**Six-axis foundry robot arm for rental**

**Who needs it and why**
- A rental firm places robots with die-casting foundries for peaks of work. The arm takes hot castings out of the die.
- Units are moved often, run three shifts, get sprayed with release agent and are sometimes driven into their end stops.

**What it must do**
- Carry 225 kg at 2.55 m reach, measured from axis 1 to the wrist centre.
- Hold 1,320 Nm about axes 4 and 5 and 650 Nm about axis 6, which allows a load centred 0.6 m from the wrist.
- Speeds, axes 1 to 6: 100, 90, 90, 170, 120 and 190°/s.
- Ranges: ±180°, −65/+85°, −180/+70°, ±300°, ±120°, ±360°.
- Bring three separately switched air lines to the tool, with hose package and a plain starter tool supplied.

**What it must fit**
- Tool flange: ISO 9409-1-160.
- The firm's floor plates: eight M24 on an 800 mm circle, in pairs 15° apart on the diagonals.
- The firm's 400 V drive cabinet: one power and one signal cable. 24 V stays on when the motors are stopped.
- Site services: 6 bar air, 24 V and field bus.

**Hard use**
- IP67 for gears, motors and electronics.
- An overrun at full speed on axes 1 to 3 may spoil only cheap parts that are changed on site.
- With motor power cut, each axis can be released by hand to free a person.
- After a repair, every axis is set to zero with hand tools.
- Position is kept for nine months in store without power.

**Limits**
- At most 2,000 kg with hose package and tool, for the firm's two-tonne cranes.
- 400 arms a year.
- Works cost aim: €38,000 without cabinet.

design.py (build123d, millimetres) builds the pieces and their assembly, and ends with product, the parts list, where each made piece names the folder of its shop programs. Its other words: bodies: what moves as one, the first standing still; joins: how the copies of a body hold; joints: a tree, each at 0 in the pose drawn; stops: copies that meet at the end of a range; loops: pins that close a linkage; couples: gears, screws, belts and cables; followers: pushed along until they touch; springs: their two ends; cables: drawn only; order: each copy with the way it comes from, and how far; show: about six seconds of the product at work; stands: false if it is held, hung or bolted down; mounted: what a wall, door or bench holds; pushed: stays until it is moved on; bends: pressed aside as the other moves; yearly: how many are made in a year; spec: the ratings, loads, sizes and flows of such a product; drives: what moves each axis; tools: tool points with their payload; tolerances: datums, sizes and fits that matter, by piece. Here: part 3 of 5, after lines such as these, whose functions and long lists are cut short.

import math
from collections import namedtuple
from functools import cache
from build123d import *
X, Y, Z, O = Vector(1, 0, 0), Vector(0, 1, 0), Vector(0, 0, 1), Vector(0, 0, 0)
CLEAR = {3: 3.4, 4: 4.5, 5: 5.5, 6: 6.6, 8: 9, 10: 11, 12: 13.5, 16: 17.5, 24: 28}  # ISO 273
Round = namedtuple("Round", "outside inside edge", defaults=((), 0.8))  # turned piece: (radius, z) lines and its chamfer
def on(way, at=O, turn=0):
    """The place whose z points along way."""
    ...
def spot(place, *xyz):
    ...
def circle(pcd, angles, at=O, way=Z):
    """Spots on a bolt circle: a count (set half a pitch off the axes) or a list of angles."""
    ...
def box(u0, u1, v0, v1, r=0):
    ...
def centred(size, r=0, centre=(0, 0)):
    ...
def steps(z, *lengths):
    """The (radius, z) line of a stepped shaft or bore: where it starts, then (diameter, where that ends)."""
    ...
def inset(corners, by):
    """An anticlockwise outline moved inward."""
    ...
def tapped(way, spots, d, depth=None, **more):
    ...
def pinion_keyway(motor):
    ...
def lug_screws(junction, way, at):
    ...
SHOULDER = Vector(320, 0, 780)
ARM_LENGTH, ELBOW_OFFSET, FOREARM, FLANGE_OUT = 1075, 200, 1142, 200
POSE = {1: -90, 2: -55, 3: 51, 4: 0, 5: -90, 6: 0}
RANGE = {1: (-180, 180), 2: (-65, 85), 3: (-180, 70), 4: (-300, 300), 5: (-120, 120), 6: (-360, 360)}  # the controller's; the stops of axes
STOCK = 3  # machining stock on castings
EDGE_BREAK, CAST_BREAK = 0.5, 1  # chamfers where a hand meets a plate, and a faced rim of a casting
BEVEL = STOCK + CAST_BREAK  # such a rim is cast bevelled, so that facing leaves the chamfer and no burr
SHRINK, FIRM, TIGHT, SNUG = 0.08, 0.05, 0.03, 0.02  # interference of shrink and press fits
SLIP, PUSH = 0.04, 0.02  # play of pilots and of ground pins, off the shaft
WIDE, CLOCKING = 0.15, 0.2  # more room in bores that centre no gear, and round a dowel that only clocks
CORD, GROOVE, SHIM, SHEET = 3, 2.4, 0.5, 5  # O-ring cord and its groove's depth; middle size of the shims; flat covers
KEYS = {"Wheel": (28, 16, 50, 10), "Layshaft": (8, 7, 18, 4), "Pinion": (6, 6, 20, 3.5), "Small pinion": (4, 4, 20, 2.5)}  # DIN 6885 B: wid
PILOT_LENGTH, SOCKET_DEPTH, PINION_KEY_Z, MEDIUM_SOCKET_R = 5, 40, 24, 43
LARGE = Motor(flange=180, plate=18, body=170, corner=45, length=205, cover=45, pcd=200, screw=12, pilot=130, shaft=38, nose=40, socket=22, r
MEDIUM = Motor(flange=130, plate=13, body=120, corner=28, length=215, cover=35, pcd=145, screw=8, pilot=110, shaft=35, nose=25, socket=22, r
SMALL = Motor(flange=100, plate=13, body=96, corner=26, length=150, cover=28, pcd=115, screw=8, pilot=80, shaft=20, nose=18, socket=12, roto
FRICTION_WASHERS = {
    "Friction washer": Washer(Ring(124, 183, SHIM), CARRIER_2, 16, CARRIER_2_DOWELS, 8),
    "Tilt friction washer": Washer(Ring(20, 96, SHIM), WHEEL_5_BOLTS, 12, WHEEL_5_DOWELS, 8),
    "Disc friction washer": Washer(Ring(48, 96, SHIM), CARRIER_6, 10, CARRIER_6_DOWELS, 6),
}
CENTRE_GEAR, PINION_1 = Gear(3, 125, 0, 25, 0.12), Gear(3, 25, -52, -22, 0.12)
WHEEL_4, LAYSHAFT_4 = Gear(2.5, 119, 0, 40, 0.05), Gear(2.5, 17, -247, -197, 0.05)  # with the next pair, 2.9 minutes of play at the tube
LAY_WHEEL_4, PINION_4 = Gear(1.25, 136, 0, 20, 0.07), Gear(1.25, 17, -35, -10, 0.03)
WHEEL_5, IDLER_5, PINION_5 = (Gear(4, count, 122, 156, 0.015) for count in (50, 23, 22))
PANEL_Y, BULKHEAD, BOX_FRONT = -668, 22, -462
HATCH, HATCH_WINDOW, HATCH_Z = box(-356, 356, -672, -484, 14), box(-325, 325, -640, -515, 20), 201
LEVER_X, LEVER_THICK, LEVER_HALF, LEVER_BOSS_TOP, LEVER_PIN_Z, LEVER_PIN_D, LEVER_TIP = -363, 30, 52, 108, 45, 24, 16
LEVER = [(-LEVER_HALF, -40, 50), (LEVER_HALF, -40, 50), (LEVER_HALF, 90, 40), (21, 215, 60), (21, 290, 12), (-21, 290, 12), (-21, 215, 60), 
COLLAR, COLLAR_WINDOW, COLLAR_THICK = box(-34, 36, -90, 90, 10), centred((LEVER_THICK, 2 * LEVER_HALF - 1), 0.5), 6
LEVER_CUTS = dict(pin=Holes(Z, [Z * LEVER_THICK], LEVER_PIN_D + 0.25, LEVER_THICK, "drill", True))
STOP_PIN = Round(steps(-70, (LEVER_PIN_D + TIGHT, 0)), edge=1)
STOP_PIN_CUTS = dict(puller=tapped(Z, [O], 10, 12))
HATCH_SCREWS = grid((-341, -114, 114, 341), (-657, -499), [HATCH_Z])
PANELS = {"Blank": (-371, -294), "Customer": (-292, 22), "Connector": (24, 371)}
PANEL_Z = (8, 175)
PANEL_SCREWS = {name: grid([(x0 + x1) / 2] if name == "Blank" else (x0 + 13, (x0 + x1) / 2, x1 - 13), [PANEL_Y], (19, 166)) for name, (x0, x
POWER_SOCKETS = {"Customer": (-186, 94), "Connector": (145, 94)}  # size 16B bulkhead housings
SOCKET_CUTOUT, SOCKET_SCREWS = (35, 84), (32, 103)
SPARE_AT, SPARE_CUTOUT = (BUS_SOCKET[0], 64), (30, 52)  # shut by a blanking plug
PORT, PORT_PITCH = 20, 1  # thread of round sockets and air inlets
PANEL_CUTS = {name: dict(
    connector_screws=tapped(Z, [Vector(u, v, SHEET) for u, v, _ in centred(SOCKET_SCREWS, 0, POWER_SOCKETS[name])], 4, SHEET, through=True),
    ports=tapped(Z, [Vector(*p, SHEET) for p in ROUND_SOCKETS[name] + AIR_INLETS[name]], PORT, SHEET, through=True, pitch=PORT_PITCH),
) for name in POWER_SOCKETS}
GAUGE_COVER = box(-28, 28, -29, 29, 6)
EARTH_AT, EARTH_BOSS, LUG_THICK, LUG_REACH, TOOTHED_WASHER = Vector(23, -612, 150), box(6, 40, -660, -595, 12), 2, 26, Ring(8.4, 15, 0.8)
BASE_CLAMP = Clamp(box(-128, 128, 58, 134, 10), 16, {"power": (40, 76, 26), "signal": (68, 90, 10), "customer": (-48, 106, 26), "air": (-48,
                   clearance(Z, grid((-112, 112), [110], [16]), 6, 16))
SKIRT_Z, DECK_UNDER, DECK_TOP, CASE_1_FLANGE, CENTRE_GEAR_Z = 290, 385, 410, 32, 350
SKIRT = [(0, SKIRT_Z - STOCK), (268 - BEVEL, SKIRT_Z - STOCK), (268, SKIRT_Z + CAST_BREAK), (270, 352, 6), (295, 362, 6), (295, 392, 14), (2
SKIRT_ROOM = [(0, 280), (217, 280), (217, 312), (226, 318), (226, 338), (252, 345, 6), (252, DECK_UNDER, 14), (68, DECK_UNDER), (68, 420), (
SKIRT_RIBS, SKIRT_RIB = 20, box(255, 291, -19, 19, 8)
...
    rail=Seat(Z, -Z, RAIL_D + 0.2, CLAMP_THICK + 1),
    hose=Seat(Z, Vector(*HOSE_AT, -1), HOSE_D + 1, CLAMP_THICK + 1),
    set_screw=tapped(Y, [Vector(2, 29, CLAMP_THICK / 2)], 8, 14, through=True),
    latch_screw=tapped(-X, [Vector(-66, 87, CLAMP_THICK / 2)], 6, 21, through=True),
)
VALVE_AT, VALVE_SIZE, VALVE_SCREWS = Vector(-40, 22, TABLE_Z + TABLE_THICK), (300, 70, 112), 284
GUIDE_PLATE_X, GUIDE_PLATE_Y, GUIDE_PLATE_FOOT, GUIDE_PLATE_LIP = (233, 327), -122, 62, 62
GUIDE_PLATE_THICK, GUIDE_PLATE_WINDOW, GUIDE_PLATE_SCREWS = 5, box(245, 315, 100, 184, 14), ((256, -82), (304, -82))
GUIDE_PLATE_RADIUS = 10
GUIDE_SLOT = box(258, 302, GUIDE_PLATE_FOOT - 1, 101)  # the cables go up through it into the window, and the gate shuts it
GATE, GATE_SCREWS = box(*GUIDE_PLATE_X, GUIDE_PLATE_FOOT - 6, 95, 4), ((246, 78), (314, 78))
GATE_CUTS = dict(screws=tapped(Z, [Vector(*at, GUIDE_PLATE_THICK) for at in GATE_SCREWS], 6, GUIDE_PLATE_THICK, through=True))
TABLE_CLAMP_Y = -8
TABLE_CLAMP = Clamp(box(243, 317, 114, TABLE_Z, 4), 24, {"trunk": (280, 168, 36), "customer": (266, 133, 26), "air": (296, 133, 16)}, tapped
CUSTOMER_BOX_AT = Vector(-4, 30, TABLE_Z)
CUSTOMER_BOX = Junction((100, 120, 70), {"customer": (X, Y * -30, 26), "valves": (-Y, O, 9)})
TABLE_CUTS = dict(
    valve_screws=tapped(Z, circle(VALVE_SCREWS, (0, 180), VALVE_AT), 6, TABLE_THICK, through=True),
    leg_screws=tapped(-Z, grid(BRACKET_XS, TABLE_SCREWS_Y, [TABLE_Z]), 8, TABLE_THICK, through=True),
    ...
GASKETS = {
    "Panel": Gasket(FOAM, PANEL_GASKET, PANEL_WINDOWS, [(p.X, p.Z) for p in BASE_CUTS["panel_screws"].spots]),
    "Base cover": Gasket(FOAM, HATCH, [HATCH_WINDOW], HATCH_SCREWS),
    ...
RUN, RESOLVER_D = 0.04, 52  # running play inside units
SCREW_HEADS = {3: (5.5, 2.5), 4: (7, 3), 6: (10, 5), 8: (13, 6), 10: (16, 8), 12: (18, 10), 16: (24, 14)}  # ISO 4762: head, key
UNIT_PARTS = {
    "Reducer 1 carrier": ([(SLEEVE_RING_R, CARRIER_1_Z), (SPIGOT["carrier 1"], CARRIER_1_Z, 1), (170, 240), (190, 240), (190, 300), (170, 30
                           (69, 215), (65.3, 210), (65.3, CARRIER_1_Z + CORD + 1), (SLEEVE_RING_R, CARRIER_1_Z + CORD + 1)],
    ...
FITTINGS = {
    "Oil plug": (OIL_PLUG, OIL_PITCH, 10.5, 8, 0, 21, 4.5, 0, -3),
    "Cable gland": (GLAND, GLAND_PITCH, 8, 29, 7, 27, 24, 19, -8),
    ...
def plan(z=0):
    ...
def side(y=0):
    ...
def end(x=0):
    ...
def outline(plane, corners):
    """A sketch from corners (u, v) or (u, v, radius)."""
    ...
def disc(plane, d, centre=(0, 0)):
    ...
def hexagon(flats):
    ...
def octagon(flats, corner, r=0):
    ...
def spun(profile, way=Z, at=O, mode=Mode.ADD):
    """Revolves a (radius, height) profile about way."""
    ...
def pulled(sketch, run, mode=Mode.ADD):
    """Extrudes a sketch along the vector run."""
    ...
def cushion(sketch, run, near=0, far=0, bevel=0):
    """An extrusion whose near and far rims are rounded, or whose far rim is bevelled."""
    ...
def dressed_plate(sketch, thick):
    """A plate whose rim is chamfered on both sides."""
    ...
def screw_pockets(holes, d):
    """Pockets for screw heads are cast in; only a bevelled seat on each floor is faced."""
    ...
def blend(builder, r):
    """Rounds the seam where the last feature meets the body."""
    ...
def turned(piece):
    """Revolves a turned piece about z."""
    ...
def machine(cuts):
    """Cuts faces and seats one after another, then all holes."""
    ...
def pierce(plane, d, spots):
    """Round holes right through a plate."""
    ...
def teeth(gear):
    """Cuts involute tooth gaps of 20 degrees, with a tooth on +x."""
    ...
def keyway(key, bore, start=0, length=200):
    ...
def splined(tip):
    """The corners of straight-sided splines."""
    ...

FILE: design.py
@cache
def frame_casting():
    reach = SHOULDER_DAMPER.high / 2 + DAMPER_GAP
    ends = {sense: Pos(SHOULDER) * Rot(0, limit + HORN_ANGLE + sense * DAMPER_ANGLE, 0) for limit, sense in zip(RANGE[2], (-1, 1))}
    with BuildPart() as rebate:  # the lower arm's dampers run in it, and meet its ends
        spun(box(REBATE_R, 420, -60, REBATE_Y), Y, SHOULDER)
        for sense, place in ends.items():
            pulled(place * outline(side(-70), box(sense * reach, sense * 500, -100, 500)), Y * 100, Mode.SUBTRACT)
    with BuildPart() as inner_wall:
        pulled(outline(side(PIVOT.Y + EAR_IN - 2), INNER_WALL), Y * (EAR_THICK + 4))
        pulled(outline(side(-40), ARCH), Y * 70, Mode.SUBTRACT)
        fillet(inner_wall.faces().filter_by(Axis.Y).edges(), 7)
        add(cushion(outline(side(WALL_PAD.Y), centred(WALL_PAD_SIZE, 10, (WALL_PAD.X, WALL_PAD.Z))), Y * -15, near=3))
    with BuildPart() as tower:
        spun(DRUM, Y, SHOULDER)
        add(cushion(outline(side(130), centred((MOTOR_PAD,) * 2, 30, (SHOULDER.X, SHOULDER.Z))), Y * (MOTOR_2_Y + STOCK - 130), bevel=BEVEL))
        blend(tower, 20)
        loft([outline(plan(z), [(x0, PEDESTAL_NEAR, 14), (x1, PEDESTAL_NEAR, 14), (x1, far, r), (x0, far, r)]) for z, x0, x1, far, r in PEDESTAL_ROWS])
        pocket = centred(POCKET_SIZE, 16, (POCKET_AT.X, POCKET_AT.Z))
        add(cushion(outline(side(60), pocket), Y * (POCKET_AT.Y + STOCK - 60), bevel=BEVEL))
        blend(tower, 6)
    with BuildPart() as outer_wall:
        loft([outline(end(x), box(outer, inner, low, high, 12)) for x, low, high, outer, inner in OUTER_WALL_ROWS])
        chamfer(outer_wall.faces().sort_by(Axis.X)[0].edges(), BEVEL)
        spun([(0, -5), (25, -5), (21, 5, 3), (0, 5)], -Y, WALL_BOSS)
        add(cushion(outline(end(-136), WALL_FOOT), X * 236, 7, 7))
        spun([(0, -10), (40, -10, 8), (50, 10), (0, 10)], -Y, WALL_SCOOP, Mode.SUBTRACT)
    with BuildPart() as tub_wall:
        pulled(outline(plan(TUB_FOOT), TUB_WALL), Z * (TUB_HIGH - TUB_FOOT))
        pulled(outline(end(), TUB_SIDE), X * 300, Mode.INTERSECT)
        fillet(tub_wall.edges().filter_by(lambda edge: edge.bounding_box().min.Z > TUB_TOP - 1), 6)
    with BuildPart() as casting:
        spun(SKIRT)
        add(inner_wall.part)
        blend(casting, 12)
        add(cushion(outline(plan(322), centred((MOTOR_PAD,) * 2, 30, tuple(MOTOR_1))), Z * (MOTOR_1.Z + STOCK - 322), near=20, bevel=BEVEL))
        blend(casting, 5)
        add(tower.part)
        add(rebate.part, mode=Mode.SUBTRACT)
        for sense, place in ends.items():
            pulled(place * outline(side(-33), [(sense * (reach + u), *rest) for u, *rest in DRUM_LUG]), Y * 53)
        add(cushion(outline(plan(378), SHELF), Z * 28, 8, 8))
        blend(casting, 5)
        with PolarLocations(0, SKIRT_RIBS):
            add(cushion(outline(plan(SKIRT_Z + 2), SKIRT_RIB), Z * 76, near=5))
        add(outer_wall.part)
        add(cushion(outline(end(WALL_WEB_X - WALL_WEB_THICK / 2), WALL_WEB), X * WALL_WEB_THICK, 6, 6))
        blend(casting, 4)
        pulled(outline(plan(DECK_TOP), TUB_FLOOR), Z * -10)
        add(tub_wall.part)
        for x in FORK_LUGS:
            add(cushion(Pos(x, 0, 0) * outline(side(FORK_LUG_Y), FORK_LUG), Y * 80, 4, 4))
            pulled(disc(side(FORK_LUG_Y), 24, (x, 378)), Y * 80, Mode.SUBTRACT)
        add(cushion(outline(end(-STOP_LUG_HALF), STOP_LUG), X * 2 * STOP_LUG_HALF, 4, 4))
        add(cushion(outline(side(-424), SYNC_BLOCK), Y * 40, near=6))
        spun(SKIRT_ROOM, mode=Mode.SUBTRACT)
        spun([(0, 340), (82, 340, 12), (82, 398, 8), (62, 408), (62, 450), (0, 450)], Z, Vector(MOTOR_1.X, MOTOR_1.Y), Mode.SUBTRACT)
        spun(DRUM_ROOM, Y, SHOULDER, Mode.SUBTRACT)
        pulled(outline(side(PEDESTAL_NEAR + 24), PEDESTAL_ROOM), Y * 88, Mode.SUBTRACT)
        pulled(outline(side(60), inset(pocket, POCKET_RIM)), Y * 170, Mode.SUBTRACT)
    return casting.part


def make_frame():
    with BuildPart() as frame:
        add(frame_casting())
        machine(FRAME_CUTS)
    return frame.part


def arm_section(row, wall=0):
    z, rear, front, inner, rear_in, front_in = row
    waist = inner - 0.45 * (inner - ARM_OUT)
    corners = [(rear + rear_in, ARM_OUT, 20), (front - front_in, ARM_OUT, 26), (front, waist, 60), (front - 5, inner, 20), (rear + 5, inner, 20), (rear, waist, 90)]
    return outline(plan(z), inset(corners, wall))


@cache
def lower_arm_casting():
    with BuildPart() as room:
        loft([arm_section((row[0] - 2 * (k == 0), *row[1:]), ARM_WALL) for k, row in enumerate(ARM_ROWS)])
        split(bisect_by=plan(ARM_ROOM_END), keep=Keep.BOTTOM)
        pulled(disc(side(-100), 330, (0, ARM_LENGTH)), Y * -136, Mode.SUBTRACT)
        for at in CLEAT_BOSSES:
            spun([(0, 0), (20, 0), (16, at.Y - CLEAT_AT.Y), (0, at.Y - CLEAT_AT.Y)], -Y, at, Mode.SUBTRACT)
        pulled(outline(end(-100), HORN_RIB), X * 400, Mode.SUBTRACT)
    with BuildPart() as horn:
        extrude(Rot(0, HORN_ANGLE, 0) * outline(end(), HORN), amount=70, both=True)
        for way, at in DAMPERS_2:
            split(bisect_by=Plane(on(way, at)), keep=Keep.BOTTOM)
        add(Rot(0, HORN_ANGLE, 0) * cushion(outline(plan(HORN_WEB_SPAN[0]), HORN_WEB), Z * (HORN_WEB_SPAN[1] - HORN_WEB_SPAN[0]), 3, 3))
    with BuildPart() as casting:
        loft([arm_section(row) for row in ARM_ROWS])
        spun(HEAD_BARREL, Y, ARM_HEAD)
        blend(casting, 4)
        pulled(outline(end(-300), HEAD_SLOPE), X * 600, Mode.SUBTRACT)
        blend(casting, 8)
        spun(HEAD_MOUTH, Y, ARM_HEAD, Mode.SUBTRACT)
        blend(casting, 5)
        for x, z in ARM_BOSSES:
            spun([(0, -14), (21, -14), (21, -1), (17, 3, 4), (16, 12, 4), (0, 12)], -Y, Vector(x, ARM_OUT, z))
        for centre in ARM_PADS:
            add(cushion(outline(side(ARM_OUT + 5), centred((36, 66), 17, centre)), Y * -13, far=4))
            blend(casting, 3)
        for at in INNER_BOSSES:
            spun([(0, -20), (19, -20), (15, 0, 3), (0, 0)], Y, Vector(at))
        spun([(0, -42), (66, -42), (60, -CAST_BREAK), (60 - BEVEL, STOCK), (0, STOCK)], Y, ARM_WINDOW_AT)
        blend(casting, 4)
        add(horn.part)
        for way, at in DAMPERS_3:
            pulled(outline(Plane(on(way, at)), box(-30, 18, -26, 26, 5)), way * -44)
        add(room.part, mode=Mode.SUBTRACT)
        pulled(outline(side(-90), FOOT_MOUTH), Y * -300, Mode.SUBTRACT)
        pulled(outline(end(0), FOOT_SLOPE), X * 300, Mode.SUBTRACT)
        pulled(Pos(ARM_WINDOW_AT) * disc(side(5), ARM_WINDOW), Y * -70, Mode.SUBTRACT)
        spun(FOOT_PLATE, Y)
        spun([(21, DISH_Y + 2), (44, DISH_Y + 2), (40, CRANK_BOSS_Y + CAST_BREAK), (40 - BEVEL, CRANK_BOSS_Y - STOCK), (21, CRANK_BOSS_Y - STOCK)], Y, CRANK_AT)
    return casting.part


def make_lower_arm():
    with BuildPart() as arm:
        add(lower_arm_casting())
        machine(ARM_CUTS)
    return arm.part


def hub_cover_casting():
    with BuildPart() as skin:
        spun(HUB_COVER)
    with BuildPart() as room:
        spun(HUB_COVER_ROOM)
    return skin.part, room.part


def make_hub_cover():
    skin, room = hub_cover_casting()
    with BuildPart() as cover:
        add(skin)
        add(room, mode=Mode.SUBTRACT)
        machine(HUB_COVER_CUTS)
    return cover.part


@cache
def balancer_housing_casting():
    with BuildPart() as casting:
        spun(CAN, X)
        add(cushion(outline(end(CAN_REAR - STOCK), CAN_FLANGE), X * (CAN_FLANGE_THICK + STOCK), far=7))
        add(cushion(outline(side(-12), CAN_LUG), Y * 24, 4, 4))
        blend(casting, 4)
        pulled(disc(side(-20), 14, (120, 187)), Y * 40, Mode.SUBTRACT)
        for way in (-Y, Y):
            spun([(0, 150), (58, 150), (44, CAN_BOSS, 4), (29, CAN_BOSS), (27.5, TRUNNION_END), (0, TRUNNION_END)], way)
            blend(casting, 8)
        spun(CAN_ROOM, X, mode=Mode.SUBTRACT)
    return casting.part


def make_balancer_housing():
    with BuildPart() as housing:
        add(balancer_housing_casting())
        machine(CAN_CUTS)
    return housing.part


@cache
def elbow_housing_casting():
    with BuildPart() as room:
        spun(BARREL_ROOM, X)
        spun(LIFT_BOSS_INSIDE, mode=Mode.SUBTRACT)
        spun(BELL_SKIN, Y, AXIS_3, Mode.SUBTRACT)
        pulled(outline(side(-100), inset(MOTOR_3_FLAT, -18)), Y * 200, Mode.SUBTRACT)
    with BuildPart() as gear_case:
        add(cushion(outline(end(GEAR_FACE - STOCK), GEAR_CASE), X * 48, far=16))
        add(cushion(outline(end(-200), GEAR_BLOCK), X * (MOTOR_4.X + STOCK + 200), far=9))
    with BuildPart() as casting:
        spun(BARREL, X)
        loft([outline(plan(z), box(*row)) for z, *row in SADDLE_ROWS])
        blend(casting, 9)
        spun(BELL, Y, AXIS_3)
        blend(casting, 4)
        for x in BRACKET_XS:
            loft([outline(plan(z), centred((48 + spread, 150 + spread), 14 + spread / 2, (x, 0))) for z, spread in ((60, 12), (BRACKET_PAD + STOCK, 0))])
            blend(casting, 7)
        spun([(0, 100), (26, 100), (22, LIFT_BOSS, 3), (0, LIFT_BOSS)])
        blend(casting, 6)
        pulled(outline(side(JUNCTION_2.Y), centred((148, 50), 8, (JUNCTION_2.X, JUNCTION_2.Z))), Y * -30)
        pulled(outline(side(MOTOR_3_Y), MOTOR_3_FLAT), Y * 200, Mode.SUBTRACT)
        pulled(outline(side(-45), centred((192, 200), 24, (0, AXIS_3.Z + 4))), Y * (MOTOR_3_Y + STOCK + 45))
        add(gear_case.part)
        add(Pos(AXIS_3) * Rot(0, STOP_ANGLE_3, 0) * cushion(outline(end(-STOP_HALF_3), STOP_LUG_3), X * 2 * STOP_HALF_3, 4, 4))
        add(room.part, mode=Mode.SUBTRACT)
        spun(BELL_ROOM, Y, AXIS_3, Mode.SUBTRACT)
        pulled(outline(end(GEAR_FLOOR), inset(GEAR_CASE, GEAR_RIM)), X * -40, Mode.SUBTRACT)
        pulled(disc(end(LAY_FLOOR), 184, LAYSHAFT), X * -40, Mode.SUBTRACT)
        pulled(outline(end(LAY_FLOOR), box(150, 302, -100, 30, 30)), X * -40, Mode.SUBTRACT)
        pulled(disc(end(-130), 50, (MOTOR_4.Y, MOTOR_4.Z)), X * -50, Mode.SUBTRACT)
    return casting.part


def make_elbow_housing():
    with BuildPart() as housing:
        add(elbow_housing_casting())
        machine(ELBOW_CUTS)
    return housing.part


def gear_cover_casting():
    with BuildPart() as skin:
        loft([outline(end(x), inset(GEAR_CASE, by)) for x, by in COVER_LEVELS])
        chamfer(skin.faces().sort_by(Axis.X)[-1].edges(), BEVEL)
        spun([(0, COVER_REAR), (125, COVER_REAR), (125 - BEVEL, COVER_REAR - BEVEL), (0, COVER_REAR - BEVEL)], X)
        screw_pockets(COVER_CUTS["screws"], 24)
    with BuildPart() as room:
        loft([outline(end(x), inset(GEAR_CASE, by)) for x, by in COVER_ROOM_LEVELS], ruled=True)
        spun([(0, -275), (39, -275), (35, LAY_REAR), (0, LAY_REAR)], X, Vector(0, *LAYSHAFT), Mode.SUBTRACT)
        for at in circle(*CAP_BOLTS, O, -X):
            spun([(0, -275), (9, -275), (7, CAP_BOSS_X, 3), (0, CAP_BOSS_X)], X, at, Mode.SUBTRACT)
        spun([(0, COVER_REAR - 1 - STOCK), (50, COVER_REAR - 1 - STOCK), (52, -265), (0, -265)], X)
    return skin.part, room.part


def make_gear_cover():
    skin, room = gear_cover_casting()
    with BuildPart() as cover:
        add(skin)
        add(room, mode=Mode.SUBTRACT)
        machine(COVER_CUTS)
    return cover.part


def rear_cap_casting():
    def flute(angle, grow, z):
        r = CAP_BOLTS[0] / 2
        return [Rot(0, 0, angle) * outline(plan(height), box(r - half, 150, -half, half, half - 0.5)) for height, half in ((z, 9 + grow), (110, 12 + grow))]

    with BuildPart() as skin:
        spun(CAP)
        for angle in CAP_BOLTS[1]:
            loft(flute(angle, 0, CAP_GRIP + 2), mode=Mode.SUBTRACT)
    with BuildPart() as room:
        spun(CAP_ROOM)
        split(bisect_by=side(CAP_GLAND.Y - CAP_GLAND_WALL))  # a flat for the gland's nut
        for angle in CAP_BOLTS[1]:
            loft(flute(angle, 6, -10), mode=Mode.SUBTRACT)
    return skin.part, room.part


def make_rear_cap():
    skin, room = rear_cap_casting()
    with BuildPart() as cover:
        add(skin)
        add(room, mode=Mode.SUBTRACT)
        machine(CAP_CUTS)
    return cover.part


@cache
def arm_tube_casting():
    with BuildPart() as casting:
        spun(TUBE, X)
        pulled(outline(end(245), TUBE_RIDGE), X * 390)
        blend(casting, 5)
        for x in FLAT_ENDS:
            extrude(Pos(x, TUBE_LID_AT.Y) * outline(plan(), [(-BEVEL, -STOCK), (BEVEL, -STOCK), (0, CAST_BREAK)]), amount=45, both=True, mode=Mode.SUBTRACT)
        spun(TUBE_ROOM, X, mode=Mode.SUBTRACT)
        pulled(Pos(TUBE_LID_AT) * outline(side(-5), TUBE_WINDOW), Y * 45, Mode.SUBTRACT)
    return casting.part


def make_arm_tube():
    with BuildPart() as tube:
        add(arm_tube_casting())
        machine(TUBE_CUTS)
    return tube.part


@cache
def wrist_fork_casting():
    with BuildPart() as casting:
        spun(FORK_BARREL, X)
        add(cushion(outline(side(-GEAR_5_FACE - STOCK), GEAR_CHEEK), Y * 150, far=60))
        blend(casting, 25)
        loft([outline(side(y), inset(CABLE_CHEEK, by)) for y, by in CABLE_CHEEK_LEVELS])
        for x in FORK_PAD_XS:
            spun(FORK_PAD, -Z, X * x)
        add(cushion(outline(side(-CHEEK_IN), THROAT), Y * 2 * CHEEK_IN, 6, 6), mode=Mode.SUBTRACT)
        spun(FORK_ROOM, X, mode=Mode.SUBTRACT)
        pulled(outline(side(-GEAR_5_FLOOR), inset(GEAR_CHEEK, CHEEK_RIM)), Y * -50, Mode.SUBTRACT)
        for x, z in IDLER_BORES:
            spun([(0, 115), (21, 115), (20, IDLER_5.z0 + STOCK), (0, IDLER_5.z0 + STOCK)], -Y, Vector(x, 0, z))
        for x, z in GEAR_5_DOWELS:
            pulled(outline(side(-GEAR_5_FLOOR), centred((26, 38), 12, (x, z + math.copysign(6, z)))), Y * (GEAR_5_FLOOR - GEAR_5_FACE - STOCK))
        pulled(outline(side(-38), CROWN_ROOM), Y * 76, Mode.SUBTRACT)
        spun([(0, -130), (41, -130), (41, -85), (74, -85, 6), (74, 70), (68, 70), (68, 130), (0, 130)], Y, X * CROSS_X, Mode.SUBTRACT)
        pulled(outline(side(60), CABLE_WINDOW), Y * 80, Mode.SUBTRACT)
        pulled(disc(side(-140), 112), Y * 280, Mode.SUBTRACT)
    return casting.part


def make_wrist_fork():
    with BuildPart() as fork:
        add(wrist_fork_casting())
        machine(FORK_CUTS)
    return fork.part


def wrist_gear_cover_casting():
    with BuildPart() as skin:
        loft([outline(plan(z), inset(GEAR_CHEEK, by)) for z, by in WRIST_LID_LEVELS])
        spun([(0, -3), (78, -3), (74, 2), (0, 2)], at=Z * WRIST_LID_TOP)
        for at in OIL_PORTS_5:
            spun([(0, -3), (23, -3), (19, 2), (0, 2)], at=Vector(*at, WRIST_LID_TOP))
        screw_pockets(WRIST_LID_CUTS["screws"], 18)
    with BuildPart() as room:
        loft([outline(plan(z), inset(GEAR_CHEEK, by)) for z, by in WRIST_LID_ROOM])
        for at in IDLER_BORES:
            spun([(0, -5), (23, -5), (25, WRIST_LID_UNDER), (0, WRIST_LID_UNDER)], at=Vector(*at), mode=Mode.SUBTRACT)
        for x, y in GEAR_5_DOWELS:
            loft([outline(plan(z), centred((2 * r, 2 * r + 20), r - 1, (x, y + math.copysign(10, y)))) for z, r in ((-5, 12), (WRIST_LID_UNDER, 14))], mode=Mode.SUBTRACT)
    return skin.part, room.part


def make_wrist_gear_cover():
    skin, room = wrist_gear_cover_casting()
    with BuildPart() as cover:
        add(skin)
        add(room, mode=Mode.SUBTRACT)
        machine(WRIST_LID_CUTS)
    return cover.part


def wrist_cable_cover_casting():
    def level(z, by, tail):
        return outline(plan(z), [(x + tail * (1 if x < -400 else 0.4 if x < -300 else 0), y, r) for x, y, r in inset(CABLE_CHEEK, by)])

    with BuildPart() as skin:
        loft([level(*row) for row in CABLE_COVER_LEVELS])
        screw_pockets(CABLE_COVER_CUTS["screws"], 15)
    with BuildPart() as room:
        loft([level(z - 1 - (CABLE_COVER_WALL - 1) * (k / 4), by + CABLE_COVER_WALL * (1 - k / 6), tail) for k, (z, by, tail) in enumerate(CABLE_COVER_LEVELS)])
        for x, y in CABLE_SCREWS:
            out = math.copysign(16, y)
            loft([outline(plan(z), centred((2 * r, 2 * r + 32), r - 0.5, (x, y + out))) for z, r in ((-6, 10), (45, 13))], mode=Mode.SUBTRACT)
    return skin.part, room.part


def make_wrist_cable_cover():
    skin, room = wrist_cable_cover_casting()
    with BuildPart() as cover:
        add(skin)
        add(room, mode=Mode.SUBTRACT)
        machine(CABLE_COVER_CUTS)
    return cover.part


@cache
def tilt_housing_casting():
    with BuildPart() as slot:
        spun([(0, -100), (120, -100), (120, MOTOR_6_X + BEVEL), (TILT_R + STOCK, MOTOR_6_X + BEVEL), (TILT_R - BEVEL, MOTOR_6_X - STOCK), (0, MOTOR_6_X - STOCK)], X)
        pulled(outline(plan(-100), box(-100, 100, -TILT_SLOT, TILT_SLOT)), Z * 200, Mode.INTERSECT)
    with BuildPart() as casting:
        spun(TILT_BODY, X)
        add(cushion(outline(side(-TILT_HALF - 2), TILT_EARS), Y * 2 * (TILT_HALF + 2), 4, 4))
        blend(casting, 4)
        add(slot.part, mode=Mode.SUBTRACT)
        spun(TILT_ROOM, X, mode=Mode.SUBTRACT)
    return casting.part


def make_tilt_housing():
    with BuildPart() as housing:
        add(tilt_housing_casting())
        machine(TILT_CUTS)
    return housing.part

# ================================================================ turned pieces
def make_cable_sleeve():
    with BuildPart() as sleeve:
        turned(SLEEVE)
        machine(SLEEVE_CUTS)
    return sleeve.part


def make_balancer_cap():
    with BuildPart() as cap:
        turned(CAN_CAP)
        machine(CAN_CAP_CUTS)
    return cap.part


def make_balancer_rod():
    with BuildPart() as rod:
        turned(ROD)
        machine(ROD_CUTS)
    return rod.part


def make_piston():
    with BuildPart() as piston:
        turned(PISTON)
        machine(PISTON_CUTS)
    return piston.part


def make_rod_guide():
    with BuildPart() as guide:
        turned(GUIDE)
        machine(GUIDE_CUTS)
    return guide.part


def make_eye_spacer():
    with BuildPart() as spacer:
        turned(EYE_SPACER)
    return spacer.part


def make_crank_pin():
    with BuildPart() as pin:
        turned(CRANK_PIN)
        machine(CRANK_PIN_CUTS)
    return pin.part


def make_ear_cap():
    with BuildPart() as cap:
        turned(EAR_CAP)
    return cap.part


def make_tube_shaft():
    with BuildPart() as shaft:
        turned(TUBE_SHAFT)
        machine(TUBE_SHAFT_CUTS)
    return shaft.part


def make_wheel_spacer():
    with BuildPart() as spacer:
        turned(WHEEL_SPACER)
    return spacer.part


def make_stop_pin():
    with BuildPart() as pin:
        turned(STOP_PIN)
        machine(STOP_PIN_CUTS)
    return pin.part


def make_idler_pin():
    with BuildPart() as pin:
        turned(IDLER_PIN)
        extrude(disc(plan(IDLER_SEAT_SPAN[0]), IDLER_SEAT, (IDLER_THROW, 0)), amount=IDLER_SEAT_SPAN[1] - IDLER_SEAT_SPAN[0])
        machine(IDLER_PIN_CUTS)
    return pin.part


def make_support_shaft():
    with BuildPart() as shaft:
        turned(SUPPORT_SHAFT)
        machine(SUPPORT_CUTS)
    return shaft.part


def make_turning_disc():
    with BuildPart() as flange:
        turned(DISC)
        machine(DISC_CUTS)
    return flange.part


def make_tool_adapter():
    with BuildPart() as adapter:
        turned(ADAPTER)
        machine(ADAPTER_CUTS)
    return adapter.part


def make_tool_body():
    with BuildPart() as body:
        turned(TOOL_BODY)
        machine(TOOL_BODY_CUTS)
    return body.part


# ================================================================ gears
def make_axis_1_centre_gear():
    with BuildPart() as gear:
        turned(CENTRE_BLANK)
        machine(CENTRE_CUTS)
        teeth(CENTRE_GEAR)
    return gear.part


def make_axis_1_pinion():
    with BuildPart() as gear:
        turned(PINION_1_BLANK)
        machine(PINION_1_CUTS)
        teeth(PINION_1)
    return gear.part


def make_axis_4_wheel():
    with BuildPart() as gear:
        turned(WHEEL_4_BLANK)
        keyway(KEYS["Wheel"], WHEEL_4_SEAT)
        teeth(WHEEL_4)
    return gear.part


def make_axis_4_layshaft():
    with BuildPart() as gear:
        turned(LAYSHAFT_BLANK)
        machine(LAYSHAFT_CUTS)
        teeth(LAYSHAFT_4)
    return gear.part


def make_axis_4_lay_wheel():
    with BuildPart() as gear:
        turned(LAY_WHEEL_BLANK)
        keyway(KEYS["Layshaft"], LAY_SEAT)
        teeth(LAY_WHEEL_4)
    return gear.part


def make_axis_4_pinion():
    with BuildPart() as gear:
        turned(PINION_4_BLANK)
        machine(PINION_4_CUTS)
        teeth(PINION_4)
    return gear.part


def make_axis_5_wheel():
    with BuildPart() as gear:
        turned(WHEEL_5_BLANK)
        machine(WHEEL_5_CUTS)
        teeth(WHEEL_5)
    return gear.part


def make_axis_5_idler():
    with BuildPart() as gear:
        turned(IDLER_BLANK)
        teeth(IDLER_5)
    return gear.part


def make_axis_5_pinion():
    with BuildPart() as gear:
        turned(PINION_5_BLANK)
        extrude(outline(plan(PINION_5.z0), splined(SPLINE_TIP)), amount=PINION_5.z1 - PINION_5.z0, mode=Mode.SUBTRACT)
        teeth(PINION_5)
    return gear.part


# ================================================================ milled pieces
def make_bearing_ear():
    with BuildPart() as ear:
        extrude(outline(plan(), EAR), amount=EAR_THICK)
        machine(EAR_CUTS)
    return ear.part


def make_rod_eye():
    with BuildPart() as eye:
        extrude(outline(plan(), EYE), amount=EYE_THICK)
        machine(EYE_CUTS)
    return eye.part


def make_rail_block():
    with BuildPart() as block:
        extrude(outline(plan(), RAIL_BLOCK), amount=RAIL_BLOCK_LENGTH)
        machine(RAIL_BLOCK_CUTS)
    return block.part


def make_hose_holder():
    with BuildPart() as holder:
        extrude(outline(plan(), HOSE_CLAMP), amount=CLAMP_THICK)
        machine(HOSE_CLAMP_CUTS)
    return holder.part


def make_tool_stub():
    with BuildPart() as stub:
        extrude(outline(plan(), STUB), amount=STUB_THICK)
        machine(STUB_CUTS)
    return stub.part


def make_cross_bar():
    with BuildPart() as bar:
        Box(CROSS_BAR[0], 2 * BRACKET_HALF, CROSS_BAR[1])
        machine(CROSS_BAR_CUTS)
    return bar.part


def make_hose_rail():
    with BuildPart() as rail:
        with BuildSketch():
            Circle(RAIL_D / 2)
            Circle(RAIL_D / 2 - RAIL_WALL, mode=Mode.SUBTRACT)
        extrude(amount=RAIL_X[1] - RAIL_X[0])
        chamfer(rail.faces().filter_by(Axis.Z).edges(), EDGE_BREAK)
    return rail.part


# ================================================================ plates, gaskets and buffers
def panel(name, *cutouts):
    with BuildPart() as plate:
        add(dressed_plate(outline(plan(), box(*PANELS[name], *PANEL_Z, 12)), SHEET))
        for size, at in cutouts:
            extrude(outline(plan(), centred(size, 3, at)), amount=SHEET, mode=Mode.SUBTRACT)
        pierce(plan(), 7, [(p.X, p.Z) for p in PANEL_SCREWS[name]])
        machine(PANEL_CUTS.get(name, {}))
    return plate.part


def make_blank_panel():
    return panel("Blank")


def make_customer_panel():
    return panel("Customer", (SOCKET_CUTOUT, POWER_SOCKETS["Customer"]), (SPARE_CUTOUT, SPARE_AT))


def make_connector_panel():
    return panel("Connector", (SOCKET_CUTOUT, POWER_SOCKETS["Connector"]))


def make_base_cover():
    with BuildPart() as cover:
        add(dressed_plate(outline(plan(), HATCH), SHEET))
        pierce(plan(), 7, HATCH_SCREWS)
    return cover.part


def make_board_cover():
    with BuildPart() as cover:
        with BuildSketch():
            RectangleRounded(*POCKET_SIZE, 16)
        extrude(amount=SHEET)
        pierce(plan(), 7, POCKET_SCREWS)
        pierce(plan(), BOOT_HOLE, BUTTONS)
        machine(BOARD_COVER_CUTS)
    return cover.part


def make_cable_guide():
    with BuildPart() as guide:
        extrude(outline(plan(), DECK_GUIDE), amount=DECK_GUIDE_THICK)
        extrude(disc(plan(), DECK_GUIDE_BORE), amount=DECK_GUIDE_THICK, mode=Mode.SUBTRACT)
        fillet(guide.edges(Select.LAST).filter_by(GeomType.CIRCLE), DECK_GUIDE_ROUND)
        machine(DECK_GUIDE_CUTS)
    return guide.part


def make_button_guard():
    with BuildPart() as guard:
        extrude(outline(plan(), GUARD), amount=GUARD_THICK)
        extrude(outline(plan(), GUARD_WINDOW), amount=GUARD_THICK, mode=Mode.SUBTRACT)
        machine(GUARD_CUTS)
    return guard.part


def board():
    with BuildPart() as card:
        with BuildSketch():
            Rectangle(*BOARD_SIZE)
            with Locations(*BOARD_POSTS):
                Circle(BOARD_HOLE / 2, mode=Mode.SUBTRACT)
        extrude(amount=BOARD_THICK)
    return card.part


def make_measurement_board():
    return board()


def make_brake_release_board():
    return board()


def make_calibration_cover():
    with BuildPart() as cover:
        extrude(outline(plan(), GAUGE_COVER), amount=SHEET)
        pierce(plan(), 7, [O])
    return cover.part


def make_tube_cover():
    with BuildPart() as cover:
        extrude(outline(plan(), TUBE_LID), amount=SHEET)
        pierce(plan(), 7, circle(TUBE_LID_SCREWS, (0, 180)))
    return cover.part


def make_arm_cover():
    with BuildPart() as cover:
        extrude(disc(plan(), ARM_LID), amount=SHEET)
        pierce(plan(), 7, circle(*ARM_LID_SCREWS))
    return cover.part


def make_stop_lever():
    with BuildPart() as lever:
        add(dressed_plate(outline(plan(), LEVER), LEVER_THICK))
        machine(LEVER_CUTS)
    return lever.part


def make_stop_collar():
    with BuildPart() as collar:
        extrude(outline(plan(), COLLAR), amount=COLLAR_THICK)
        extrude(outline(plan(), COLLAR_WINDOW), amount=COLLAR_THICK, mode=Mode.SUBTRACT)
    return collar.part


def make_balancer_cover():
    with BuildPart() as cover:
        add(dressed_plate(outline(plan(), inset(CAN_FLANGE, 2)), CAN_COVER_THICK))
        pierce(plan(), CAN_COVER_BORE, [O])
        pierce(plan(), CLEAR[12], circle(*CAN_BOLTS))
        machine(CAN_COVER_CUTS)
    return cover.part


def make_tool_plate():
    with BuildPart() as plate:
        extrude(disc(plan(), TOOL_PLATE_D), amount=TOOL_PLATE_THICK)
        machine(TOOL_PLATE_CUTS)
    return plate.part


def make_valve_table():
    with BuildPart() as table:
        add(dressed_plate(outline(plan(TABLE_Z), TABLE), TABLE_THICK))
        machine(TABLE_CUTS)
    return table.part


def make_table_leg():
    inner, outer, under = BRACKET_HALF, BRACKET_HALF + LEG_THICK, TABLE_Z - LEG_THICK
    with BuildPart() as leg:
        section = [(outer, LEG_FOOT), (outer, TABLE_Z, LEG_RADIUS + LEG_THICK), (-outer, TABLE_Z, LEG_RADIUS + LEG_THICK), (-outer, LEG_FOOT),
                   (-inner, LEG_FOOT), (-inner, under, LEG_RADIUS), (inner, under, LEG_RADIUS), (inner, LEG_FOOT)]
        extrude(outline(end(), section), amount=LEG_WIDTH / 2, both=True)
        pierce(plan(TABLE_Z), CLEAR[8] + 1, [(0, y) for y in TABLE_SCREWS_Y])
        for y in (-inner, inner):
            pierce(side(y), CLEAR[10] + 1, [(0, BRACKET_SCREW_Z)])
    return leg.part


def make_hose_guide():
    t, r, y = GUIDE_PLATE_THICK, GUIDE_PLATE_RADIUS, GUIDE_PLATE_Y
    with BuildPart() as guide:
        section = [(y, GUIDE_PLATE_FOOT), (y + t, GUIDE_PLATE_FOOT), (y + t, TABLE_Z - t, r), (y + GUIDE_PLATE_LIP, TABLE_Z - t), (y + GUIDE_PLATE_LIP, TABLE_Z), (y, TABLE_Z, r + t)]
        pulled(outline(end(GUIDE_PLATE_X[0]), section), X * (GUIDE_PLATE_X[1] - GUIDE_PLATE_X[0]))
        for opening in (GUIDE_PLATE_WINDOW, GUIDE_SLOT):
            pulled(outline(side(y), opening), Y * t, Mode.SUBTRACT)
        pierce(side(y), 7, GATE_SCREWS)
        pierce(plan(TABLE_Z), 7, GUIDE_PLATE_SCREWS)
    return guide.part


def make_guide_gate():
    with BuildPart() as gate:
        extrude(outline(plan(), GATE), amount=GUIDE_PLATE_THICK)
        machine(GATE_CUTS)
    return gate.part


def gasket(name):
    (thick, _), rim, windows, holes, hole = GASKETS[name]
    with BuildPart() as sheet:
        for shape in (rim, *windows):
            extrude(outline(plan(), shape) if isinstance(shape, list) else disc(plan(), shape), amount=thick, mode=Mode.ADD if shape is rim else Mode.SUBTRACT)
        pierce(plan(), hole, holes)
    return sheet.part


def make_panel_gasket():
    return gasket("Panel")


def make_base_cover_gasket():
    return gasket("Base cover")


def make_board_cover_gasket():
    return gasket("Board cover")


def make_rear_cap_gasket():
    return gasket("Rear cap")


def make_tube_cover_gasket():
    return gasket("Tube cover")


def make_wrist_cable_cover_gasket():
    return gasket("Wrist cable cover")


def make_balancer_gasket():
    return gasket("Balancer")


def buffer(size, high):
    with BuildPart() as damper:
        with BuildSketch():
            RectangleRounded(*size, 7)
        extrude(amount=high, taper=1)
        spun([(0, 0), (4.3, 0), (4.6, DAMPER_FLOOR), (7, DAMPER_FLOOR), (8, high), (0, high)], mode=Mode.SUBTRACT)
    return damper.part


def make_shoulder_damper():
    return buffer(*SHOULDER_DAMPER)


def make_damper():
    return buffer(*DAMPER)


def spring_length(name):
    return SPRINGS[name]["floor"] - (ROD_REACH + ROD_END + SPRINGS[name]["seat"])


def spring(name):
    outer, wire = SPRINGS[name]["outer"], SPRINGS[name]["wire"]
    with BuildPart() as coil:
        spun(box(outer / 2 - wire, outer / 2, 0, spring_length(name)))
    return coil.part


def make_outer_spring():
    return spring("Outer")


def make_middle_spring():
    return spring("Middle")


def make_inner_spring():
    return spring("Inner")


def o_ring_groove(bore, z, sense):
    spun(box(bore / 2 - 0.5, bore / 2 + CORD + 0.5, z, z + sense * GROOVE), mode=Mode.SUBTRACT)


def make_unit_part(name):
    profile, cuts, groove = UNIT_PARTS[name]
    with BuildPart() as part:
        spun(profile)
        machine(cuts)
        if groove:
            o_ring_groove(*groove)
    return part.part


def make_planet_carrier():
    with BuildPart() as carrier:
        spun(UNIT_PARTS["Gearbox 5 planet carrier"][0])
        extrude(outline(plan(CARTRIDGE_Y + PINION_5.z0), splined(SPLINE_TIP - 1)), amount=PINION_5.z1 - PINION_5.z0 - 1)
    return carrier.part


def make_input_gear(motor, d, length, fit=TIGHT):
    with BuildPart() as gear:
        turned(Round(steps(-length, (d, 24 - length), (0.75 * d, 0), (motor.socket + fit, motor.shank))))
        machine({"keyway": pinion_keyway(motor)})
    return gear.part


def motor_sockets(motor):
    """The large motors have one for power and brake and one for the resolver; the others a single one for all."""
    flank, cover = motor.body / 2, motor.length + 22
    places = {LARGE: {"Power plug": (X, Vector(flank, -16, cover)), "Motor plug": (X, Vector(flank, 25, cover))},
              MEDIUM: {"Motor plug": (Z, Vector(MEDIUM_SOCKET_R, 0, motor.length + motor.cover))}, SMALL: {"Motor plug": (X, Vector(flank, 0, MOTOR_6_X))}}[motor]
    return {name: tapped(way, [at], FITTINGS[name][0], 10, pitch=FITTINGS[name][1]) for name, (way, at) in places.items()}


def make_stator(motor):
    with BuildPart() as stator:
        extrude(outline(plan(), octagon(motor.flange, motor.flange - (motor.pcd / 2 + 1.15 * motor.screw) * math.sqrt(2), 3)), amount=motor.plate)
        extrude(outline(plan(), octagon(motor.body, motor.corner, 6)), amount=motor.length)
        pulled(disc(plan(), motor.pilot - SLIP), Z * -PILOT_LENGTH)
        journal, gap = motor.shaft / 2 + RUN, motor.rotor / 2 + 0.8
        spun([(0, -PILOT_LENGTH), (journal, -PILOT_LENGTH), (journal, 20 - RUN), (gap, 20 - RUN), (gap, motor.stack + 28 + RUN), (journal, motor.stack + 28 + RUN), (journal, motor.stack + 42),
              (gap, motor.stack + 42), (gap, motor.length), (0, motor.length)], mode=Mode.SUBTRACT)
        pierce(plan(), CLEAR[motor.screw], circle(motor.pcd, 4))
        o_ring_groove(motor.pilot + 6, 0, 1)
        if motor is SMALL:
            machine(motor_sockets(motor))
    return stator.part


def make_rotor(motor):
    collar = motor.shaft + 8
    with BuildPart() as rotor:
        turned(Round(steps(-motor.nose, (motor.shaft, 20), (collar, 24), (motor.rotor, motor.stack + 24), (collar, motor.stack + 28), (motor.shaft, motor.length - 2), (14, motor.length + 18)),
                     steps(-motor.nose, (motor.socket, SOCKET_DEPTH - motor.nose)), 0.5))
        keyway(KEYS[motor.key], motor.socket, -motor.nose, SOCKET_DEPTH)
        if motor is MEDIUM:
            machine({"pinion screw": PINION_SCREW})
    return rotor.part


def make_brake(motor):
    with BuildPart() as brake:
        spun(box(motor.shaft / 2 + 0.3, motor.rotor / 2 + 0.8, motor.stack + 42, motor.length - 4))
    return brake.part


def make_resolver(motor):
    with BuildPart() as resolver:
        spun(box(7.3, RESOLVER_D / 2, motor.length + 2, motor.length + 20))
    return resolver.part

def make_motor_cover(motor):
    top = motor.length + motor.cover
    with BuildPart() as cover:
        add(cushion(outline(plan(motor.length), octagon(motor.body, motor.corner, 6)), Z * motor.cover, 1.5, 4))
        pulled(disc(plan(motor.length), RESOLVER_D), Z * 20, Mode.SUBTRACT)
        for p in circle(0.88 * motor.body, 4):
            spun([(2, -4), (2, 0), (0, 0), (0, -4)], Z, p + Z * top, Mode.SUBTRACT)
            spun(box(4, 5, -4, 0), Z, p + Z * top, Mode.SUBTRACT)
        if motor is not SMALL:
            machine(motor_sockets(motor))
        if motor is MEDIUM:
            machine({"posts": CLAMP_POSTS})
    return cover.part


def make_race(ring, outer):
    """One ring of a rolling bearing; the rolling elements are drawn as a ridge of the inner ring."""
    w, gap = ring.width, RUN * outer
    middle, ridge, skin = (ring.bore + ring.d) / 4 + gap, (ring.d - ring.bore) / 12, (ring.d if outer else ring.bore) / 2
    with BuildPart() as race:
        spun([(skin, 0, 1), (skin, w, 1), (middle, w), (middle, 0.75 * w + gap), (middle + ridge, 0.75 * w + gap), (middle + ridge, 0.25 * w - gap), (middle, 0.25 * w - gap), (middle, 0)])
    return race.part


def make_lip_seal(ring):
    a, b, w = ring.bore / 2, ring.d / 2, ring.width
    with BuildPart() as seal:
        spun([(a + 1, 0), (b, 0), (b, w), (b - 2, w), (b - 2, 2), (a + 3, 2), (a + 2.5, w - 1), (a, w - 1), (a, w - 3)])
    return seal.part


def make_bush(ring):
    with BuildPart() as bush:
        turned(Round(steps(0, (ring.d, ring.width)), steps(0, (ring.bore + 0.03, ring.width)), 0.6))
    return bush.part


def make_plain_ring(ring):
    with BuildPart() as plain:
        spun(box(ring.bore / 2, ring.d / 2, 0, ring.width))
    return plain.part


def make_friction_washer(name):
    ring, bolts, screw, pins, pin = FRICTION_WASHERS[name]
    with BuildPart() as washer:
        spun(box(ring.bore / 2, ring.d / 2, 0, ring.width))
        pierce(plan(), CLEAR[screw], circle(*bolts))
        pierce(plan(), pin + CLOCKING, circle(*pins))
    return washer.part


def make_end_cap():
    with BuildPart() as cap:
        turned(Round(steps(0, (END_CAP.d + 0.3, END_CAP.width)), steps(0, (END_CAP.d - 5, END_CAP.width - 2)), 0.5))
    return cap.part


def make_button_boot():
    top, r = SHEET + BUTTON_PROUD, BOOT_HOLE / 2 + 0.4
    with BuildPart() as boot:
        spun([(BUTTON_D / 2, -1.5), (10, -1.5), (10, 0), (r, 0), (r, top + 1.5, 2), (0, top + 1.5), (0, top), (BUTTON_D / 2, top)])
    return boot.part


def make_edge_guard():
    with BuildPart() as guard:
        pulled(outline(side(GUIDE_PLATE_Y), inset(GUIDE_PLATE_WINDOW, -4)), Y * -1.5)
        pulled(outline(side(GUIDE_PLATE_Y), GUIDE_PLATE_WINDOW), Y * (GUIDE_PLATE_THICK + 1))
        pulled(outline(side(GUIDE_PLATE_Y - 2), inset(GUIDE_PLATE_WINDOW, 1.5)), Y * 10, Mode.SUBTRACT)
        pulled(outline(side(GUIDE_PLATE_Y - 2), inset(GUIDE_SLOT, -4)), Y * 10, Mode.SUBTRACT)
    return guard.part


def make_cable_clamp(clamp):
    with BuildPart() as block:
        pulled(outline(plan(), clamp.rim), Z * clamp.thick)
        extrude([disc(plan(), d, (u, v)) for u, v, d in clamp.cables.values()], amount=clamp.thick, mode=Mode.SUBTRACT)
        machine({"screws": clamp.screws})
    return block.part


def make_split_gland():
    with BuildPart() as gland:
        add(make_fitting("Split gland"))
        for lead, y in CAP_GLAND_HOLES.items():
            pierce(plan(), WRIST_CLAMP.cables[lead][2], [(y, 0)])
    return gland.part


def make_gland_nut():
    with BuildPart() as nut:
        extrude(outline(plan(), hexagon(46)), amount=GLAND_NUT)
        pierce(plan(), CAP_GLAND_D, [O])
    return nut.part


def make_blanking_plug():
    with BuildPart() as blank:
        add(cushion(outline(plan(), centred((SPARE_CUTOUT[0] + 6, SPARE_CUTOUT[1] + 6), 4)), Z * 2, far=1))
        pulled(outline(plan(), centred((SPARE_CUTOUT[0] + 0.6, SPARE_CUTOUT[1] + 0.6), 3)), Z * -(SHEET + 1))
    return blank.part


def make_bus_socket():
    with BuildPart() as socket:
        pulled(disc(plan(), PORT), Z * -14)
        add(cushion(outline(plan(), centred((34, 34), 3)), Z * 16, far=2))
        pulled(outline(plan(16), centred((22, 22), 2)), Z * -10, Mode.SUBTRACT)
    return socket.part


def make_earth_lug():
    with BuildPart() as lug:
        extrude(outline(plan(), box(-8, 8, -16, 8, 7)), amount=LUG_THICK)
        spun(box(0, 4, 12, LUG_REACH), -Y, Z * 4.2)
        pierce(plan(), 8.4, [O])
    return lug.part


def make_air_elbow():
    with BuildPart() as elbow:
        pulled(disc(plan(), 12), Z * -11)
        extrude(outline(plan(), hexagon(17)), amount=7)
        add(cushion(disc(plan(), 16.5), Z * (ELBOW_REACH + 10), far=2))
        spun(box(0, 7.5, 0, 16), -Y, Z * ELBOW_REACH)
        pulled(disc(plan(-11), 7), Z * (ELBOW_REACH + 16), Mode.SUBTRACT)
        spun(box(0, 4, 0, 16), -Y, Z * ELBOW_REACH, Mode.SUBTRACT)
    return elbow.part


def make_o_ring(bore):
    with BuildPart() as ring:
        Torus((bore + CORD) / 2, CORD / 2)
    return ring.part


def make_screw(d, length):
    head, key = SCREW_HEADS[d]
    with BuildPart() as screw:
        spun([(0, -length), (d / 2 - 0.5, -length), (d / 2, 0.5 - length), (d / 2, 0), (head / 2, 0), (head / 2, 0.9 * d), (head / 2 - 0.09 * d, d), (0, d)])
        pulled(outline(plan(d), hexagon(key)), Z * -0.55 * d, Mode.SUBTRACT)
    return screw.part


def make_set_screw(d, length):
    with BuildPart() as screw:
        turned(Round(steps(-length, (d, 0)), edge=0.6))
        pulled(outline(plan(), hexagon(d / 2)), Z * -d / 2, Mode.SUBTRACT)
    return screw.part


def make_dowel(d, length):
    with BuildPart() as pin:
        turned(Round(steps(0, (d, length)), edge=d / 10))
    return pin.part


def make_key(width, height, length, _):
    with BuildPart() as key:
        with BuildSketch():
            Rectangle(width, length)
        extrude(amount=height)
    return key.part


def make_lock_nut():
    with BuildPart() as nut:
        turned(Round(steps(0, (125, NUT_WIDTH)), steps(0, (NUT_THREAD, NUT_WIDTH))))
        with PolarLocations(62.5, 4):
            Box(8, 10, 40, mode=Mode.SUBTRACT)
    return nut.part


def make_fitting(name):
    """Plugs, glands, sockets and unions: a thread below z = 0, a hexagon and a barrel above."""
    thread, _, reach, flats, hex_high, barrel, high, bore, floor = FITTINGS[name]
    with BuildPart() as fitting:
        pulled(disc(plan(), thread), Z * -reach)
        extrude(disc(plan(), barrel), amount=high)
        if hex_high:
            extrude(outline(plan(), hexagon(flats)), amount=hex_high)
        else:
            pulled(outline(plan(high), hexagon(flats)), Z * (floor - high), Mode.SUBTRACT)
        if bore:
            pulled(disc(plan(high), bore), Z * (floor - high), Mode.SUBTRACT)
    return fitting.part


def make_power_connector():
    with BuildPart() as housing:
        extrude(outline(plan(), centred((45, 116), 8)), amount=5)
        extrude(outline(plan(), centred((44, 93), 7)), amount=28)
        pulled(outline(plan(), centred((34, 82), 3)), Z * -20)
        pulled(outline(plan(28), centred((36, 85), 4)), Z * -12, Mode.SUBTRACT)
        with Locations((0, -20, 20), (0, 20, 20)):
            Box(26, 34, 8)
        with Locations((0, 0, 18)), GridLocations(1, 56, 1, 2):
            Cylinder(4, 56, rotation=(0, 90, 0))
        pierce(plan(), CLEAR[4], centred(SOCKET_SCREWS))
    return housing.part


def boot_foot(junction, port):
    way, offset, _ = junction.ports[port]
    return Z * (junction.size[2] / 2) + way * (abs(way.dot(Vector(junction.size))) / 2) + offset


def make_lugged_box(junction):
    length, width, high = junction.size
    with BuildPart() as case:
        extrude(outline(plan(), centred((length + 34, 46), 8)), amount=5)
        add(cushion(outline(plan(), centred((length, width), 7)), Z * high, far=5))
        for port, (way, _, d) in junction.ports.items():
            spun([(0, -5), (d / 2 + 5, -5), (d / 2 + 3, BOOT_LENGTH, 1), (0, BOOT_LENGTH)], way, boot_foot(junction, port))
        pierce(plan(), CLEAR[6], lug_screws(junction, Z, O).spots)
        for cut in (junction.sockets, junction.outlet):
            if cut:
                machine({"sockets": cut})
    return case.part


def make_valve_island():
    length, width, high = VALVE_SIZE
    with BuildPart() as island:
        extrude(outline(plan(), centred((length, width), 5)), amount=5)
        extrude(outline(plan(), centred((length - 32, width), 4)), amount=62)
        add(cushion(outline(plan(60), centred((92, width - 4), 6, (-86, 0))), Z * (high - 56), far=4))
        for k in range(6):
            extrude(outline(plan(60), centred((24, width - 6), 2, (-18 + 27 * k, 0))), amount=high - 72)
            extrude(disc(plan(high - 12), 14, (-18 + 27 * k, 0)), amount=12)
        pierce(plan(), CLEAR[6], circle(VALVE_SCREWS, (0, 180)))
    return island.part


def make_tube_saddle():
    with BuildPart() as saddle:
        spun([(0, -11), (6, -11), (6, 0), (10, 0), (10, 5), (0, 5)])
        add(cushion(outline(end(-18), box(-27, 27, 4, 40, 6)), X * 36))
        pulled(outline(end(-18), box(-21, 21, 14, 32, 8)), X * 36, Mode.SUBTRACT)
    return saddle.part


WORLD = Location()
LOWER = Pos(SHOULDER) * Rot(0, POSE[2], 0)
ELBOW = LOWER * Pos(ARM_HEAD) * Rot(0, POSE[3], 0) * Pos(-AXIS_3)
FORK = ELBOW * Pos(FOREARM, 0, 0)
TILT = FORK * Rot(0, POSE[5], 0)
FLANGE = TILT * on(X, X * FLANGE_OUT)
ROD_LINE = spot(LOWER, CRANK_AT + Y * PIVOT.Y) - PIVOT
ROD_REACH = ROD_LINE.length
BALANCER = Pos(PIVOT) * Rot(0, -math.degrees(math.atan2(ROD_LINE.Z, ROD_LINE.X)), 0)
PIN = BALANCER * Pos(ROD_REACH, 0, 0)
LEVER_AT = on(X, Vector(LEVER_X - LEVER_THICK / 2, 0, LEVER_PIN_Z))
MOTOR_5_AT = FORK * on(-X, X * MOTOR_5_X, 180)
CLAMPS = {  # the link that carries it, place
    "Base cable clamp": (BASE_CLAMP, "base", on(-Y, Y * BOX_FRONT)),
    "Frame cable clamp": (FRAME_CLAMP, "frame", Pos(FRAME_CLAMP_AT)),
    "Arch cable clamp": (ARCH_CLAMP, "frame", on(-Y, Y * (WALL_FACE + ARCH_CLAMP.thick))),
    "Foot cable clamp": (FOOT_CLAMP, "lower arm", LOWER * Pos(FOOT_CLAMP_AT)),
    "Cable cleat": (ARM_CLEAT, "lower arm", LOWER * Pos(CLEAT_AT)),
    "Table cable clamp": (TABLE_CLAMP, "elbow", ELBOW * on(-Y, Y * TABLE_CLAMP_Y)),
    "Wrist cable clamp": (WRIST_CLAMP, "tube", MOTOR_5_AT * Pos(0, 0, MEDIUM.length + MEDIUM.cover + CLAMP_POST)),
}
JUNCTIONS = {
    "Frame junction": (FRAME_JUNCTION, "frame", on(Y, JUNCTION_1)),
    "Elbow junction": (ELBOW_JUNCTION, "elbow", ELBOW * on(Y, JUNCTION_2)),
    "Customer box": (CUSTOMER_BOX, "elbow", ELBOW * on(-Z, CUSTOMER_BOX_AT)),
}


def meshed(gear, phase, toward, mate):
    """The turn of a gear that meshes with one at this phase, and lies in that direction from it."""
    return toward + 180 + 180 / mate.teeth - (phase - toward) * gear.teeth / mate.teeth


LAY_PHASE = meshed(WHEEL_4, 0, LAY_ANGLE, LAYSHAFT_4)
IDLER_PHASES = {hand: meshed(WHEEL_5, -POSE[5], 180 - hand * IDLER_ANGLE, IDLER_5) for hand in IDLERS}
CROSS_PHASE = meshed(IDLER_5, IDLER_PHASES[1], 180 + PINION_ANGLE, PINION_5)
TUBE_AXIS, LAY_AXIS = ELBOW * on(X), ELBOW * on(X, Vector(0, *LAYSHAFT), LAY_PHASE)
IDLER_AXES = {k: FORK * on(-Y, Vector(x, 0, z), IDLER_PHASES[hand]) for k, (hand, (x, z)) in enumerate(IDLERS.items(), 1)}
CROSS_AXIS = FORK * on(-Y, X * CROSS_X, CROSS_PHASE)
MOTORS = {  # size, name, the link that carries it, place
    1: (LARGE, "Large", "frame", on(Z, MOTOR_1, 180)),
    2: (LARGE, "Large", "frame", on(Y, SHOULDER + Y * MOTOR_2_Y, 90)),
    3: (LARGE, "Large", "elbow", ELBOW * on(Y, AXIS_3 + Y * MOTOR_3_Y)),
    4: (MEDIUM, "Medium", "elbow", ELBOW * on(X, MOTOR_4)),
    5: (MEDIUM, "Medium", "tube", MOTOR_5_AT),
    6: (SMALL, "Small", "tilt", TILT * on(-X, X * MOTOR_6_X)),
}
PINIONS = {
    1: ("Axis 1 pinion", meshed(CENTRE_GEAR, 0, MOTOR_1_ANGLE, PINION_1) - 180),
    2: ("Reducer 2 input gear", 0),
    3: ("Reducer 3 input gear", 0),
    4: ("Axis 4 pinion", meshed(LAY_WHEEL_4, LAY_PHASE, MOTOR_4_ANGLE, PINION_4)),
    5: ("Gearbox 5 input spline", 0),  # it passes torque only: the bevel pinion runs in the gearbox's own bearings
    6: ("Reducer 6 input gear", 0),
}

# ================================================================ every copy, in the order in which it is fitted
PLACES, BODIES, JOINS, DRIVEN_BY = {}, {"base": []}, [], {}


def heading(place, way):
    return [round(v, 6) for v in spot(place, way) - place.position]


def copies(piece, body, *places):
    """Notes where copies of a piece stand and what they move with, and names them."""
    known = PLACES.setdefault(piece, [])
    names = [f"{piece}-{len(known) + k + 1}" for k in range(len(places))]
    known += places
    BODIES.setdefault(body, []).extend(names)
    return names


def step(names, place, way, travel):
    return {"put": names, "from": heading(place, way), "travel": travel} if travel else {"put": names}


def put(piece, body, place, way=Z, travel=60, pressed=None):
    """One copy, which comes from way (in its own coordinates)."""
    names = copies(piece, body, place)
    if pressed:
        JOINS.append([names[0], pressed, "press"])
    return step(names, place, way, travel)


def first(piece, body, place):
    return put(piece, body, place, travel=0)


def group(name, parts, place, way, travel):
    return [{"group": name, "steps": parts}, step([f"@{name}"], place, way, travel)]


def into(piece, body, link, holes, lift=0, travel=40):
    """A copy in each of these holes."""
    return step(copies(piece, body, *(link * on(holes.way, p + holes.way * lift) for p in holes.spots)), link, holes.way, travel)


def screws(body, link, holes, grip, length):
    return into(f"Screw M{holes.d}x{length}, thread lock", body, link, holes, grip, length + 2)


def screws_from_aside(body, link, holes, grip, length, aside):
    """Screws that come in sideways before they are run into their holes."""
    return {"put": screws(body, link, holes, grip, length)["put"], "path": [heading(link, holes.way * (length + 2)), heading(link, aside)]}


def dowels(body, link, holes, length, host):
    fitted = into(f"Dowel {holes.d}x{length}", body, link, holes, 0.5 - holes.depth)
    JOINS.extend([name, host, "press"] for name in fitted["put"])
    return fitted


def bearing(name, place, way, shaft, housing):
    """shaft, housing: the body and the copy that each ring sits in."""
    rings = [put(f"{name} {ring} ring", body, place, pressed=host)["put"][0] for ring, (body, host) in (("inner", shaft), ("outer", housing))]
    return step(rings, place, way, 130)


def unit(*parts):
    """The parts of a bought unit: (piece, body, place) each."""
    return [copies(*part)[0] for part in parts]


def o_ring(body, place, bore, z, sense, way=None):
    return put(f"O-ring {bore}", body, place * Pos(0, 0, z + sense * GROOVE / 2), Z * (way or -sense), 30)


def unit_ring(name, body, place, way=None):
    return o_ring(body, place, *UNIT_PARTS[name][2], way)


def ring_in(body, link, cut):
    return o_ring(body, link * on(cut.way, cut.at), cut.spigot + 1, GROOVE, -1)


def squeezed(name):
    return GASKETS[name].stock[1]


def lay(name, body, face, travel=60):
    """A gasket is drawn as cut, and so lies a little inside both faces."""
    return put(f"{name} gasket", body, face * Pos(0, 0, (squeezed(name) - GASKETS[name].stock[0]) / 2), travel=travel)


def over(name, face):
    """The place of the cover on this gasket."""
    return face * Pos(0, 0, squeezed(name))


def sealed(name, body, face):
    return [lay(name, body, face), put(name, body, over(name, face))]


def harness_part(name, way=Z, travel=60):
    return put(name, *{**CLAMPS, **JUNCTIONS}[name][1:], way, travel)


def unit_plugs(name, body, place):
    return into("Oil plug", body, place, UNIT_PARTS[name][1]["oil"])


def unit_screws(name):
    return UNIT_PARTS[name][1]["screws"]
